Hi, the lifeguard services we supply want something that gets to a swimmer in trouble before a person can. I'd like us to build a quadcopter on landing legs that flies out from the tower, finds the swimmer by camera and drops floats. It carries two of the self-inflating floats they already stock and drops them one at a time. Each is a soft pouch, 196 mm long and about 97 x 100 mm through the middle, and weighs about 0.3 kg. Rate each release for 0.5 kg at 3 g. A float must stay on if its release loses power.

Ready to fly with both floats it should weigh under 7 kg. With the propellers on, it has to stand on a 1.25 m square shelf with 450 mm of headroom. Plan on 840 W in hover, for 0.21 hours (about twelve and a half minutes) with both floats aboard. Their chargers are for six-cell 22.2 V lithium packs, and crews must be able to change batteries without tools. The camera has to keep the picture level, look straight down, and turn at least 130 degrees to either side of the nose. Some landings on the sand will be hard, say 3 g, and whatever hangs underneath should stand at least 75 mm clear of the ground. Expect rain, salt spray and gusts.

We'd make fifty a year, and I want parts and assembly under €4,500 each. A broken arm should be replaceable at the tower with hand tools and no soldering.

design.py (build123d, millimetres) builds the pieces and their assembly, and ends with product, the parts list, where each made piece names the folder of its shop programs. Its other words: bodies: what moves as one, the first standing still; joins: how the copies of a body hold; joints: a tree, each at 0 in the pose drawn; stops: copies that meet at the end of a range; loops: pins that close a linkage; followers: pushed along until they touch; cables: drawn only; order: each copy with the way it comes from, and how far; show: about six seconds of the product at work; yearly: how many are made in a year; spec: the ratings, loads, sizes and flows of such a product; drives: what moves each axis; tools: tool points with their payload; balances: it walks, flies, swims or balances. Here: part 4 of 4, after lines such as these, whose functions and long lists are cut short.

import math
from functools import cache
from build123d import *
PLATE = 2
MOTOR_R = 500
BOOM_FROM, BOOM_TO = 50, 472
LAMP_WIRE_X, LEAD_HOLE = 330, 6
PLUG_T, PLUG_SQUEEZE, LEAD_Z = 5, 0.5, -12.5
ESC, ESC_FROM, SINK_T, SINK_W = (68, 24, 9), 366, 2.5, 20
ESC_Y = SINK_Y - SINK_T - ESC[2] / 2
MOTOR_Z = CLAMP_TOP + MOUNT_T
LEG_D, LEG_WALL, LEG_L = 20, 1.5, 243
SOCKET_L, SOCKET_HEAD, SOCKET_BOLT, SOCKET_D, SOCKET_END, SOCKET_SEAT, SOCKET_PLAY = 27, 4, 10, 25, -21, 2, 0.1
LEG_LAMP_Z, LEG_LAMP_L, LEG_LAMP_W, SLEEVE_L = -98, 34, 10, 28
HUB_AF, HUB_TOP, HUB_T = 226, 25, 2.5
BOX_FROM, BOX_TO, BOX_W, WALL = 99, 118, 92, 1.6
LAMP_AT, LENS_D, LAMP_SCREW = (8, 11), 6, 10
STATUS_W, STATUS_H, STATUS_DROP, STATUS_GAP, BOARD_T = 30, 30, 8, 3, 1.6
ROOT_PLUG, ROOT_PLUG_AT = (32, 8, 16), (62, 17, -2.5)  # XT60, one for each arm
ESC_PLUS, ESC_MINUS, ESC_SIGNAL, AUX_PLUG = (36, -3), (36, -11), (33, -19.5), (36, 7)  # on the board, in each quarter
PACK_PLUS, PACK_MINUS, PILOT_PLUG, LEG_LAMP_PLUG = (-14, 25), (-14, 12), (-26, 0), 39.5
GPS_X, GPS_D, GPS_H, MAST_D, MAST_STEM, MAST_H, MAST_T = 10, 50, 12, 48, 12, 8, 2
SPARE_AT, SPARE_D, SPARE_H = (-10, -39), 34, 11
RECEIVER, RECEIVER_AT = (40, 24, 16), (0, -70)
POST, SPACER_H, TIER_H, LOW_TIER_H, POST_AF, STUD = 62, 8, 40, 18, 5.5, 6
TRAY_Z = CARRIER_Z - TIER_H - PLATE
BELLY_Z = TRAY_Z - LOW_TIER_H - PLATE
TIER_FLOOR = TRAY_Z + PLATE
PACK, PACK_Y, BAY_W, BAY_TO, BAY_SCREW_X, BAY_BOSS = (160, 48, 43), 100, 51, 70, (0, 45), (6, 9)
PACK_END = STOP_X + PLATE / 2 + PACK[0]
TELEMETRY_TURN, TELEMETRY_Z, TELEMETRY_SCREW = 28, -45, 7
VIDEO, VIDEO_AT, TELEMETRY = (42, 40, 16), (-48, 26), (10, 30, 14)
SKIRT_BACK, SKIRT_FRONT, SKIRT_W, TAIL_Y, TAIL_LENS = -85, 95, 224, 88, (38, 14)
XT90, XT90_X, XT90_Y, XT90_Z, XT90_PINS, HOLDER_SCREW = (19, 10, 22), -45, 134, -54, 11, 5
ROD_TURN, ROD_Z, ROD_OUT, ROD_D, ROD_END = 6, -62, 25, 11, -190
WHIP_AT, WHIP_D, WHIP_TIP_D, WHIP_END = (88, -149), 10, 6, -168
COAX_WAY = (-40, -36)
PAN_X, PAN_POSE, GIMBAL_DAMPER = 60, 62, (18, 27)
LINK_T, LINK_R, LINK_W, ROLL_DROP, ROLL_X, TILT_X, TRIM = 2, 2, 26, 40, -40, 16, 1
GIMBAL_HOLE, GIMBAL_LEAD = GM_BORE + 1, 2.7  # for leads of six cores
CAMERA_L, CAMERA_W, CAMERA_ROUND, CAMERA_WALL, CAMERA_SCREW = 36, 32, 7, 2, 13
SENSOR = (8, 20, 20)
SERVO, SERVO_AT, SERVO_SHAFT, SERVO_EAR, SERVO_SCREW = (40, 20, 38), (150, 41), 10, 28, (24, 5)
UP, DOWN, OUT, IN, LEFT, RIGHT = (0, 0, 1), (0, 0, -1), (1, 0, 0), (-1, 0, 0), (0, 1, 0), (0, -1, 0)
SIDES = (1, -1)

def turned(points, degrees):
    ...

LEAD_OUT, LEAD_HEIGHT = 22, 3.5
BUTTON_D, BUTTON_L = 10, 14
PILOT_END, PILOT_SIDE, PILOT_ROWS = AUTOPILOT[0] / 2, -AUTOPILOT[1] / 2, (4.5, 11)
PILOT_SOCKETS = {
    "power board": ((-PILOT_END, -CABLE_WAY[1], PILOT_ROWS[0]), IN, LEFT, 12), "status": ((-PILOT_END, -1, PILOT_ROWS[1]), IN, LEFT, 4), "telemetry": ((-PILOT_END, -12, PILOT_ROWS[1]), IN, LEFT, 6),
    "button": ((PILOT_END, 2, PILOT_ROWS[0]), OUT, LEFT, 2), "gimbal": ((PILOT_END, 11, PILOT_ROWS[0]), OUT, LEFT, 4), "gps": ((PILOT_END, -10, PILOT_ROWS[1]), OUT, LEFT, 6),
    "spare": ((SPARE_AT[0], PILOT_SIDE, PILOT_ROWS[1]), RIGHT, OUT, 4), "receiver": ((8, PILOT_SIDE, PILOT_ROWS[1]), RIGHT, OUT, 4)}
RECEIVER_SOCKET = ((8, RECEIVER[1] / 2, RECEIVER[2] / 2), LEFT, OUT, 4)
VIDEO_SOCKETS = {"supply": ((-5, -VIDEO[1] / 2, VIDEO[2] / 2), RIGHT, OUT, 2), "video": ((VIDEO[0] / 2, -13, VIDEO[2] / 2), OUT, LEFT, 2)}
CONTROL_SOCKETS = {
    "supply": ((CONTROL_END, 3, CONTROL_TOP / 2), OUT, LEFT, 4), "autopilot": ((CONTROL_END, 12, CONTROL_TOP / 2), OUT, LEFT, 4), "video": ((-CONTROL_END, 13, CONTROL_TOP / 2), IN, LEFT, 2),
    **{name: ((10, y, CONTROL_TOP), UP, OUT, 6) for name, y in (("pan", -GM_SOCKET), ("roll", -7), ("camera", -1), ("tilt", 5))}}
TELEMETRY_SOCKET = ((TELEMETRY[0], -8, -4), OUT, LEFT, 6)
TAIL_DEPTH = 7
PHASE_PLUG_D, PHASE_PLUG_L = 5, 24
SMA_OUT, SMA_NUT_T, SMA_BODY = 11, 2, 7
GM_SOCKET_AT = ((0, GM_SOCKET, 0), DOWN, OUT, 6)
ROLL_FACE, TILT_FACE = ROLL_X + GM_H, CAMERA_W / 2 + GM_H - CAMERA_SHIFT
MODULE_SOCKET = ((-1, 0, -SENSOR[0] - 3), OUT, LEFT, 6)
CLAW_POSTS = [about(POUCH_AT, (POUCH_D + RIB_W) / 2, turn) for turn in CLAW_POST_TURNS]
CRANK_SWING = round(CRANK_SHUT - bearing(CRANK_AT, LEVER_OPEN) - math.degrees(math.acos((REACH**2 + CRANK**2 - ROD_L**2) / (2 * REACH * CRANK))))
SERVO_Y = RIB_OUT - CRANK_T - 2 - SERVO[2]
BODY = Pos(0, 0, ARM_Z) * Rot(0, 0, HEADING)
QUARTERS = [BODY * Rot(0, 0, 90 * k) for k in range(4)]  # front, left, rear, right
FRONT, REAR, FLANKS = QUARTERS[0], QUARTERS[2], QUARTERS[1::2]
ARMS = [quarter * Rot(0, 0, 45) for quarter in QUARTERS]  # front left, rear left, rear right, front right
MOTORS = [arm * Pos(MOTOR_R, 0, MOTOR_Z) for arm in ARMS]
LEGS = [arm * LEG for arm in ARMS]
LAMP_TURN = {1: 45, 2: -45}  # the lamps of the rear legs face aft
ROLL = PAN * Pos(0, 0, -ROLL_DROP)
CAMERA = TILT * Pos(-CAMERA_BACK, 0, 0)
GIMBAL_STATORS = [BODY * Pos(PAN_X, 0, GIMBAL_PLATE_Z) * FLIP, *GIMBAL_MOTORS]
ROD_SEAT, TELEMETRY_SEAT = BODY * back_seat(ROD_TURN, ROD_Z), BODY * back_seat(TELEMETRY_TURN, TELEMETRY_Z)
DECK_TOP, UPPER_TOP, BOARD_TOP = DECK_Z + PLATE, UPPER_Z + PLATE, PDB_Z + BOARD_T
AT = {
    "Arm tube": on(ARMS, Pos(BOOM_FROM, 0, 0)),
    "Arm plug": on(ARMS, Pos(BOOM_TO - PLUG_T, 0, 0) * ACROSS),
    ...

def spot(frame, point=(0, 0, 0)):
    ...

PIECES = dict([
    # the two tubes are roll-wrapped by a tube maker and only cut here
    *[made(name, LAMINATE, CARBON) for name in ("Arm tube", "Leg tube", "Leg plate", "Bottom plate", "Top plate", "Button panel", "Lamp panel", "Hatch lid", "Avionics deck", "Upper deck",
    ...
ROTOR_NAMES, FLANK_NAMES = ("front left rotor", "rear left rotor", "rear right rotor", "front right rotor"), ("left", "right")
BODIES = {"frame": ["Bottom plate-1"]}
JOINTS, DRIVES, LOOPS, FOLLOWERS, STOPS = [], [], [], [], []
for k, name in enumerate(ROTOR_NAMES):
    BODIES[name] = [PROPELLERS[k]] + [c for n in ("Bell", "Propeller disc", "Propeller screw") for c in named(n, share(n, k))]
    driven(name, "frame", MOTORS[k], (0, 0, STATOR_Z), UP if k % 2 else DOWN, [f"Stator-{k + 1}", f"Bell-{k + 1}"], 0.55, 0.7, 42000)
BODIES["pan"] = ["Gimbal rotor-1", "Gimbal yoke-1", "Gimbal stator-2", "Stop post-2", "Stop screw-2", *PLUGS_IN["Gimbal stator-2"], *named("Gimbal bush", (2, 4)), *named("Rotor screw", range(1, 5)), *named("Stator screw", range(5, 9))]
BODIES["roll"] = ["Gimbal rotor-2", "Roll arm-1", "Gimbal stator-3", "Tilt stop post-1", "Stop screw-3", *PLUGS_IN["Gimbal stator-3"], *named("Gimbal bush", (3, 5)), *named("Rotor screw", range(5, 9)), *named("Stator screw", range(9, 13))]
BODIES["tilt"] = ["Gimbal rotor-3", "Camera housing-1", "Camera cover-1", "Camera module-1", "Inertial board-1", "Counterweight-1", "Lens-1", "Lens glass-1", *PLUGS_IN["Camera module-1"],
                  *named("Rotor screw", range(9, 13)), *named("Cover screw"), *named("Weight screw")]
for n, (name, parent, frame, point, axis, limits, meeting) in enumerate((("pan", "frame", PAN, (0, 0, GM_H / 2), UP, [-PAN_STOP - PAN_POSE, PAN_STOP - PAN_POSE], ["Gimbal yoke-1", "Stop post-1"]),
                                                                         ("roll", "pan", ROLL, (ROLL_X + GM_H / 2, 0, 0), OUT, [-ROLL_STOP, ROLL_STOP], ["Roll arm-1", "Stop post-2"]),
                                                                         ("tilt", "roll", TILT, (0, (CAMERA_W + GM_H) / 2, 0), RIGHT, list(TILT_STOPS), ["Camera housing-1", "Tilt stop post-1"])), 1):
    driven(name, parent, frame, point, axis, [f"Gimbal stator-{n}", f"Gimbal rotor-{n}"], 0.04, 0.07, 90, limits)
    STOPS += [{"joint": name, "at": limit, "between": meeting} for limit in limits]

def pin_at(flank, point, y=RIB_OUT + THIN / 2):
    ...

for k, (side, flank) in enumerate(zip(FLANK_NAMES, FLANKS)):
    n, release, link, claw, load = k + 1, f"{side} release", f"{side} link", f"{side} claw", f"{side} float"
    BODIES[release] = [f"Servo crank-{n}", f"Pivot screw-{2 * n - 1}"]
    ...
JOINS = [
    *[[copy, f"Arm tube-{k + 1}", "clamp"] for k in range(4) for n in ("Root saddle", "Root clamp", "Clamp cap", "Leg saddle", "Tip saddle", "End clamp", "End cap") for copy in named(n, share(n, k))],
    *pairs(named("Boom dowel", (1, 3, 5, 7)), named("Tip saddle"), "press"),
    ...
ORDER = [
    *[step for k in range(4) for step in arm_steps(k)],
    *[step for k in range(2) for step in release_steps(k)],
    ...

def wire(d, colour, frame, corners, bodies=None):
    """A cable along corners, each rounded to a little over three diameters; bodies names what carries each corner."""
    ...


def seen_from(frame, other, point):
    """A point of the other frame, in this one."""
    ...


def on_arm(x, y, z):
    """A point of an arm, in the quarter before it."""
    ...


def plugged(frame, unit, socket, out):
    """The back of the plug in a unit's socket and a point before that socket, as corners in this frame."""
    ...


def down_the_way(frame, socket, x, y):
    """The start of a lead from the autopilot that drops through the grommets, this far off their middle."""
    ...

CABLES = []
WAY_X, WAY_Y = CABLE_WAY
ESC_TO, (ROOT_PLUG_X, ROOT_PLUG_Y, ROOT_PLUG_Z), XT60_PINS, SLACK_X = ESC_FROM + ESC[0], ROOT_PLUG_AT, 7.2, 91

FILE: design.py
for k, (quarter, arm) in enumerate(zip(QUARTERS, ARMS)):
    for j, plug in zip((-1, 0, 1), AT["Phase plug"][3 * k:]):
        y, z, loop = 3.3 * j, 6.5 * j - 3, MOTOR_R + 37 + j
        CABLES += [wire(3, "black", arm, [(ESC_TO, ESC_Y, z), (ESC_TO + 6, ESC_Y, z), (BOOM_TO - 11, y, LEAD_Z), (BOOM_TO + 4, y, LEAD_Z), *[seen_from(arm, plug, (0, 0, -PHASE_PLUG_L / 2 - out)) for out in (5, 0)]]),
                   wire(3, "black", arm, [*[seen_from(arm, plug, (0, 0, PHASE_PLUG_L / 2 + out)) for out in (0, 11 + j)], (loop, y, 11), (loop, y, MOTOR_Z + LEAD_HEIGHT), (MOTOR_R + LEAD_OUT, y, MOTOR_Z + LEAD_HEIGHT)])]
    for colour, (x, y), s in (("red", ESC_PLUS, 1), ("black", ESC_MINUS, -1)):
        z = ROOT_PLUG_Z + s * XT60_PINS / 2
        CABLES += [wire(3.5, colour, quarter, [(x, y, BOARD_TOP), (x, y, max(z, -3)), (SLACK_X, -9, z), (SLACK_X, ROOT_PLUG_Y, z), (ROOT_PLUG_X + ROOT_PLUG[0] / 2, ROOT_PLUG_Y, z)]),
                   wire(3.5, colour, quarter, [(ROOT_PLUG_X - ROOT_PLUG[0] / 2, ROOT_PLUG_Y, z), (ROOT_PLUG_Y, ROOT_PLUG_Y, z), on_arm(ESC_FROM - 50, 0, z), on_arm(ESC_FROM - 20, ESC_Y, z), on_arm(ESC_FROM, ESC_Y, z)])]
    x, y = turned([ESC_SIGNAL], 45)[0]
    CABLES.append(wire(1.5, "white", arm, [(x, y, BOARD_TOP), (x, y, 8), (BOOM_FROM + 5, ESC_Y, 8), (ESC_FROM, ESC_Y, 8)]))

for s in SIDES:
    for colour, leaves, z, rise, back, pad in (("red", -37, XT90_Z + XT90_PINS / 2, 10, -63, PACK_PLUS), ("black", -43, XT90_Z - XT90_PINS / 2, 16.5, -69, PACK_MINUS)):
        y = s * XT90_Y
        CABLES += [wire(5, colour, BODY, [(PACK_END, s * (PACK_Y - 4), leaves), (PACK_END + 18, s * (PACK_Y - 4), leaves), (PACK_END + 18, y, leaves), (65, y, leaves), (10, y, z), (XT90_X + 2 * XT90[0], y, z)]),
                   wire(5, colour, BODY, [(XT90_X, y, z), (back, y, z), (back, y, rise), (-45, s * 86, rise), (pad[0], s * 55, rise), (pad[0], s * pad[1], rise), (pad[0], s * pad[1], BOARD_TOP)])]

for k, turn in LAMP_TURN.items():
    arm, leg, lamp = ARMS[k], LEGS[k], LEGS[k] * Rot(0, 0, turn)
    CABLES.append(wire(1.5, "red", arm, [(LEG_LAMP_PLUG, 0, BOARD_TOP), (LEG_LAMP_PLUG, 0, -9.5), (LAMP_WIRE_X, 0, -9.5), (LAMP_WIRE_X, 0, -30), seen_from(arm, leg, (16, 0, -4)), seen_from(arm, leg, (14, 0, -24)),
                                         seen_from(arm, leg, (12.5, 0, -36)), *[seen_from(arm, lamp, (11.2, 0, z)) for z in (-60, LEG_LAMP_Z)]]))

for colour, j in (("brown", -1.25), ("red", 0), ("orange", 1.25)):
    y, z, drop, pin = SERVO_Y + 6.5 + j, SERVO_AT[1] + 4, HUB_AF / 2 + 4.5, (AUX_PLUG[0], AUX_PLUG[1] + j)
    CABLES += [wire(1.2, colour, flank, [(*pin, BOARD_TOP), (*pin, 12), (62, j, 12), (92, y, 12), (drop, y, 12), (drop, y, z), (SERVO_AT[0] - SERVO[0] / 2, y, z)]) for flank in FLANKS]

AUX_X, AUX_Y = AUX_PLUG
LAMP_Z, BACK_WAY, COAX_Y, COAX_Z, WHISKER_END = TRAY_Z - LOW_TIER_H / 2, 82, -XT90_Y - 7, -HUB_TOP - 3.5, -135
CABLES += [
    wire(3, "grey", REAR, [*down_the_way(REAR, "power board", -2, 0), (WAY_X - 2, WAY_Y, 9), (-PILOT_PLUG[0], 0, 9), (-PILOT_PLUG[0], 0, BOARD_TOP)]),
    wire(2, "grey", REAR, [*down_the_way(REAR, "status", 2, -2), (WAY_X + 2, WAY_Y - 2, 12), (92, LAMP_AT[0], 12), (BOX_TO - STATUS_GAP - BOARD_T, LAMP_AT[0], 12)]),
    wire(2, "grey", REAR, [*down_the_way(REAR, "telemetry", 2, 2), (WAY_X + 2, WAY_Y + 2, TELEMETRY_Z - 4), (BACK_WAY, WAY_Y - 8, TELEMETRY_Z - 4), *plugged(REAR, "Telemetry radio", TELEMETRY_SOCKET, 10)[::-1]]),
    wire(2, "red", REAR, [(AUX_X, AUX_Y - 1.5, BOARD_TOP), (AUX_X, AUX_Y - 1.5, -8), (WAY_X - 2, WAY_Y - 2, -8), *plugged(REAR, "Video radio", VIDEO_SOCKETS["supply"], 11)[::-1]]),
    *[wire(1.5, "red", REAR, [(AUX_X, AUX_Y + 1.5 + s * 0.8, BOARD_TOP), (AUX_X, AUX_Y + 1.5 + s * 0.8, -4), (WAY_X - s * 2, WAY_Y + s * 2, -4), (WAY_X - s * 2, WAY_Y + s * 2, LAMP_Z),
                              (48, s * 40, LAMP_Z), (48, s * TAIL_Y, LAMP_Z), (-SKIRT_BACK - TAIL_DEPTH, s * TAIL_Y, LAMP_Z)]) for s in SIDES],
    *[wire(1.1, "grey", REAR, [(RECEIVER[0] / 2, -RECEIVER_AT[1] - 4 * s, 34), (34, -RECEIVER_AT[1] - 4 * s, 34), (WAY_X + 3 - 3 * s, 36, 34), *[(WAY_X + 6, WAY_Y - 4.2, 34)] * (s < 0), (WAY_X, WAY_Y + s * 4.2, 34 + (s - 1) * 2.5),
                               (WAY_X, WAY_Y + s * 4.2, BELLY_Z - 6), (WAY_X, WAY_Y + s * 36, WHISKER_END)]) for s in SIDES],
    wire(2, "grey", BODY, [*down_the_way(BODY, "button", 0, -2), (WAY_X, WAY_Y - 2, LAMP_AT[1]), (85, 0, LAMP_AT[1]), (BOX_TO + PLATE - BUTTON_L, 0, LAMP_AT[1])]),
    wire(2, "grey", BODY, [*down_the_way(BODY, "gimbal", 1, 2), (WAY_X + 1, WAY_Y + 2, -50), *plugged(BODY, "Gimbal controller", CONTROL_SOCKETS["autopilot"], 21)[::-1]]),
    wire(2, "red", BODY, [(*AUX_PLUG, BOARD_TOP), (*AUX_PLUG, -4), (WAY_X - 2, WAY_Y - 1, -4), (WAY_X - 2, WAY_Y - 1, -50), *plugged(BODY, "Gimbal controller", CONTROL_SOCKETS["supply"], 18)[::-1]]),
    wire(2, "black", BODY, [*plugged(BODY, "Autopilot", PILOT_SOCKETS["gps"], 10), (PILOT_END + 10, -10, UPPER_TOP + MAST_H + 4), (GPS_X + math.sqrt((GPS_D / 2) ** 2 - 10**2), -10, UPPER_TOP + MAST_H + 4)]),
    wire(2, "black", BODY, [*plugged(BODY, "Autopilot", PILOT_SOCKETS["spare"], PILOT_SIDE - SPARE_AT[1]), (*SPARE_AT, UPPER_TOP)]),
    wire(2, "black", BODY, [*plugged(BODY, "Autopilot", PILOT_SOCKETS["receiver"], 13), *plugged(BODY, "Receiver", RECEIVER_SOCKET, 9)[::-1]]),
    wire(2, "yellow", BODY, [*plugged(BODY, "Gimbal controller", CONTROL_SOCKETS["video"], 5), *plugged(BODY, "Video radio", VIDEO_SOCKETS["video"], 5)[::-1]]),
    wire(1.5, "brown", BODY, [*[seen_from(BODY, ROD_SEAT, (SMA_BODY + out, 0, 0)) for out in (0, 8)], (-BACK_WAY, 13, ROD_Z), (VIDEO_AT[0] - VIDEO[0] / 2, 13, ROD_Z)]),
    wire(1.5, "brown", BODY, [(*WHIP_AT, TIER_FLOOR + SMA_BODY), (*WHIP_AT, -58), (60, COAX_Y, -50), (-20, COAX_Y, COAX_Z), (COAX_WAY[0], COAX_Y, COAX_Z), (*COAX_WAY, COAX_Z), (*COAX_WAY, TELEMETRY_Z + 2),
                              (-BACK_WAY, -24, TELEMETRY_Z + 2), *[seen_from(BODY, TELEMETRY_SEAT, (TELEMETRY[0] + out, 3, 2)) for out in (10, 0)]]),
    wire(GIMBAL_LEAD, "black", BODY, [*plugged(BODY, "Gimbal controller", CONTROL_SOCKETS["pan"], 20), *plugged(BODY, GIMBAL_STATORS[0], GM_SOCKET_AT, 42)[::-1]]),
]


def gimbal_lead(name, colour, arch, place, z, corners):
    """A lead that arches over from the gimbal controller, twists on its way down the pan motor's shaft, passes beside the yoke, and goes on by corners (body, point)."""
    start, (x, y), side = plugged(ROLL, "Gimbal controller", CONTROL_SOCKETS[name], arch), place, math.copysign(LINK_W / 2 + 4, place[1])
    corners = [("pan", (x, y, z)), ("pan", (x - 15, y, z)), ("pan", (ROLL_X + 7, side, z)), ("pan", (corners[0][1][0], side, z)), *corners]
    return wire(GIMBAL_LEAD, colour, ROLL, [*start, (x, y, start[1][2]), *[point for _, point in corners]], ["frame"] * 3 + [body for body, _ in corners])


def under_the_arm(behind, y, z, x):
    """Corners through the roll motor's shaft and round the roll arm's lower edge."""
    return [("pan", (ROLL_X - behind, y, 0)), ("roll", (ROLL_WAY, y, 0)), ("roll", (ROLL_WAY, y, z)), ("roll", (x, TILT_FACE + TILT_LOOP, z))]


ROLL_WAY, TILT_LOOP, ABREAST = ROLL_FACE + 11.5, 13, GIMBAL_LEAD / 2 + 0.1
CABLES += [
    gimbal_lead("roll", "black", 23, (0, -1.9), 28, [("pan", p) for p in plugged(ROLL, GIMBAL_STATORS[1], GM_SOCKET_AT, 14)[::-1]]),
    gimbal_lead("tilt", "red", 19.5, (ABREAST, 0.9), 26.5, under_the_arm(13.5, ABREAST, -19, -6) + [("roll", p) for p in plugged(ROLL, GIMBAL_STATORS[2], GM_SOCKET_AT, TILT_LOOP)[::-1]]),
    gimbal_lead("camera", "red", 19.5, (-ABREAST, 0.9), 29.5, under_the_arm(16.5, -ABREAST, -22.2, -2) + [("roll", (TILT_X, TILT_FACE + TILT_LOOP, 0)), ("tilt", plugged(ROLL, "Camera module", MODULE_SOCKET, 0)[0])]),
    wire(1.2, "grey", CAMERA, [(CAMERA_L / 2 - CAMERA_WALL - SENSOR[0], 4, -7), (0, 4, -7), (0, 4, CAMERA_WALL - CAMERA_L / 2 + 3)], ["tilt"] * 3),
]


def flying(step, **moves):
    return {"move": {**{name: 1080 * step for name in ROTOR_NAMES}, **moves}, "seconds": 1.1, "steady": True}


product = {
    "name": "Beach rescue quadcopter",
    "yearly": 50,
    "pieces": PIECES,
    "bodies": BODIES,
    "joins": JOINS,
    "joints": JOINTS,
    "stops": STOPS,
    "loops": LOOPS,
    "followers": FOLLOWERS,
    "drives": DRIVES,
    "tools": [{"on": f"Claw post-{4 * k + 4}", "at": pin_at(flank, CLAW_POSTS[-1], 0), "payload_kg": 0.5} for k, flank in enumerate(FLANKS)],
    "balances": True,
    "cables": CABLES,
    "order": ORDER,
    "show": [{"light": True, "seconds": 0.5}, flying(1, pan=-160, tilt=-20), flying(2, pan=-PAN_POSE, roll=20, tilt=-75), flying(3, roll=-20, **{"left release": CRANK_SWING}),
             flying(4, roll=0, **{"right release": CRANK_SWING}), flying(5, pan=0, tilt=-30)],
    # Loads, alike on every arm, flank and leg: a rotor at its peak current, the rated payload at 3 g, and a landing at 3 g
    "spec": {"grams": 5900, "volts": 22.2, "watts": 840, "run_hours": 0.21,
             "loads": [{"on": "Motor base-1", "newtons": 34, "way": list(UP), "at": spot(MOTORS[0])},
                       {"on": "Claw post-4", "newtons": 15, "way": list(DOWN), "at": pin_at(FLANKS[0], CLAW_POSTS[-1], 0)},
                       {"on": "Leg tube-1", "newtons": 48, "way": list(UP), "at": spot(LEGS[0], (0, 0, SOCKET_SEAT - LEG_L))}]},
}
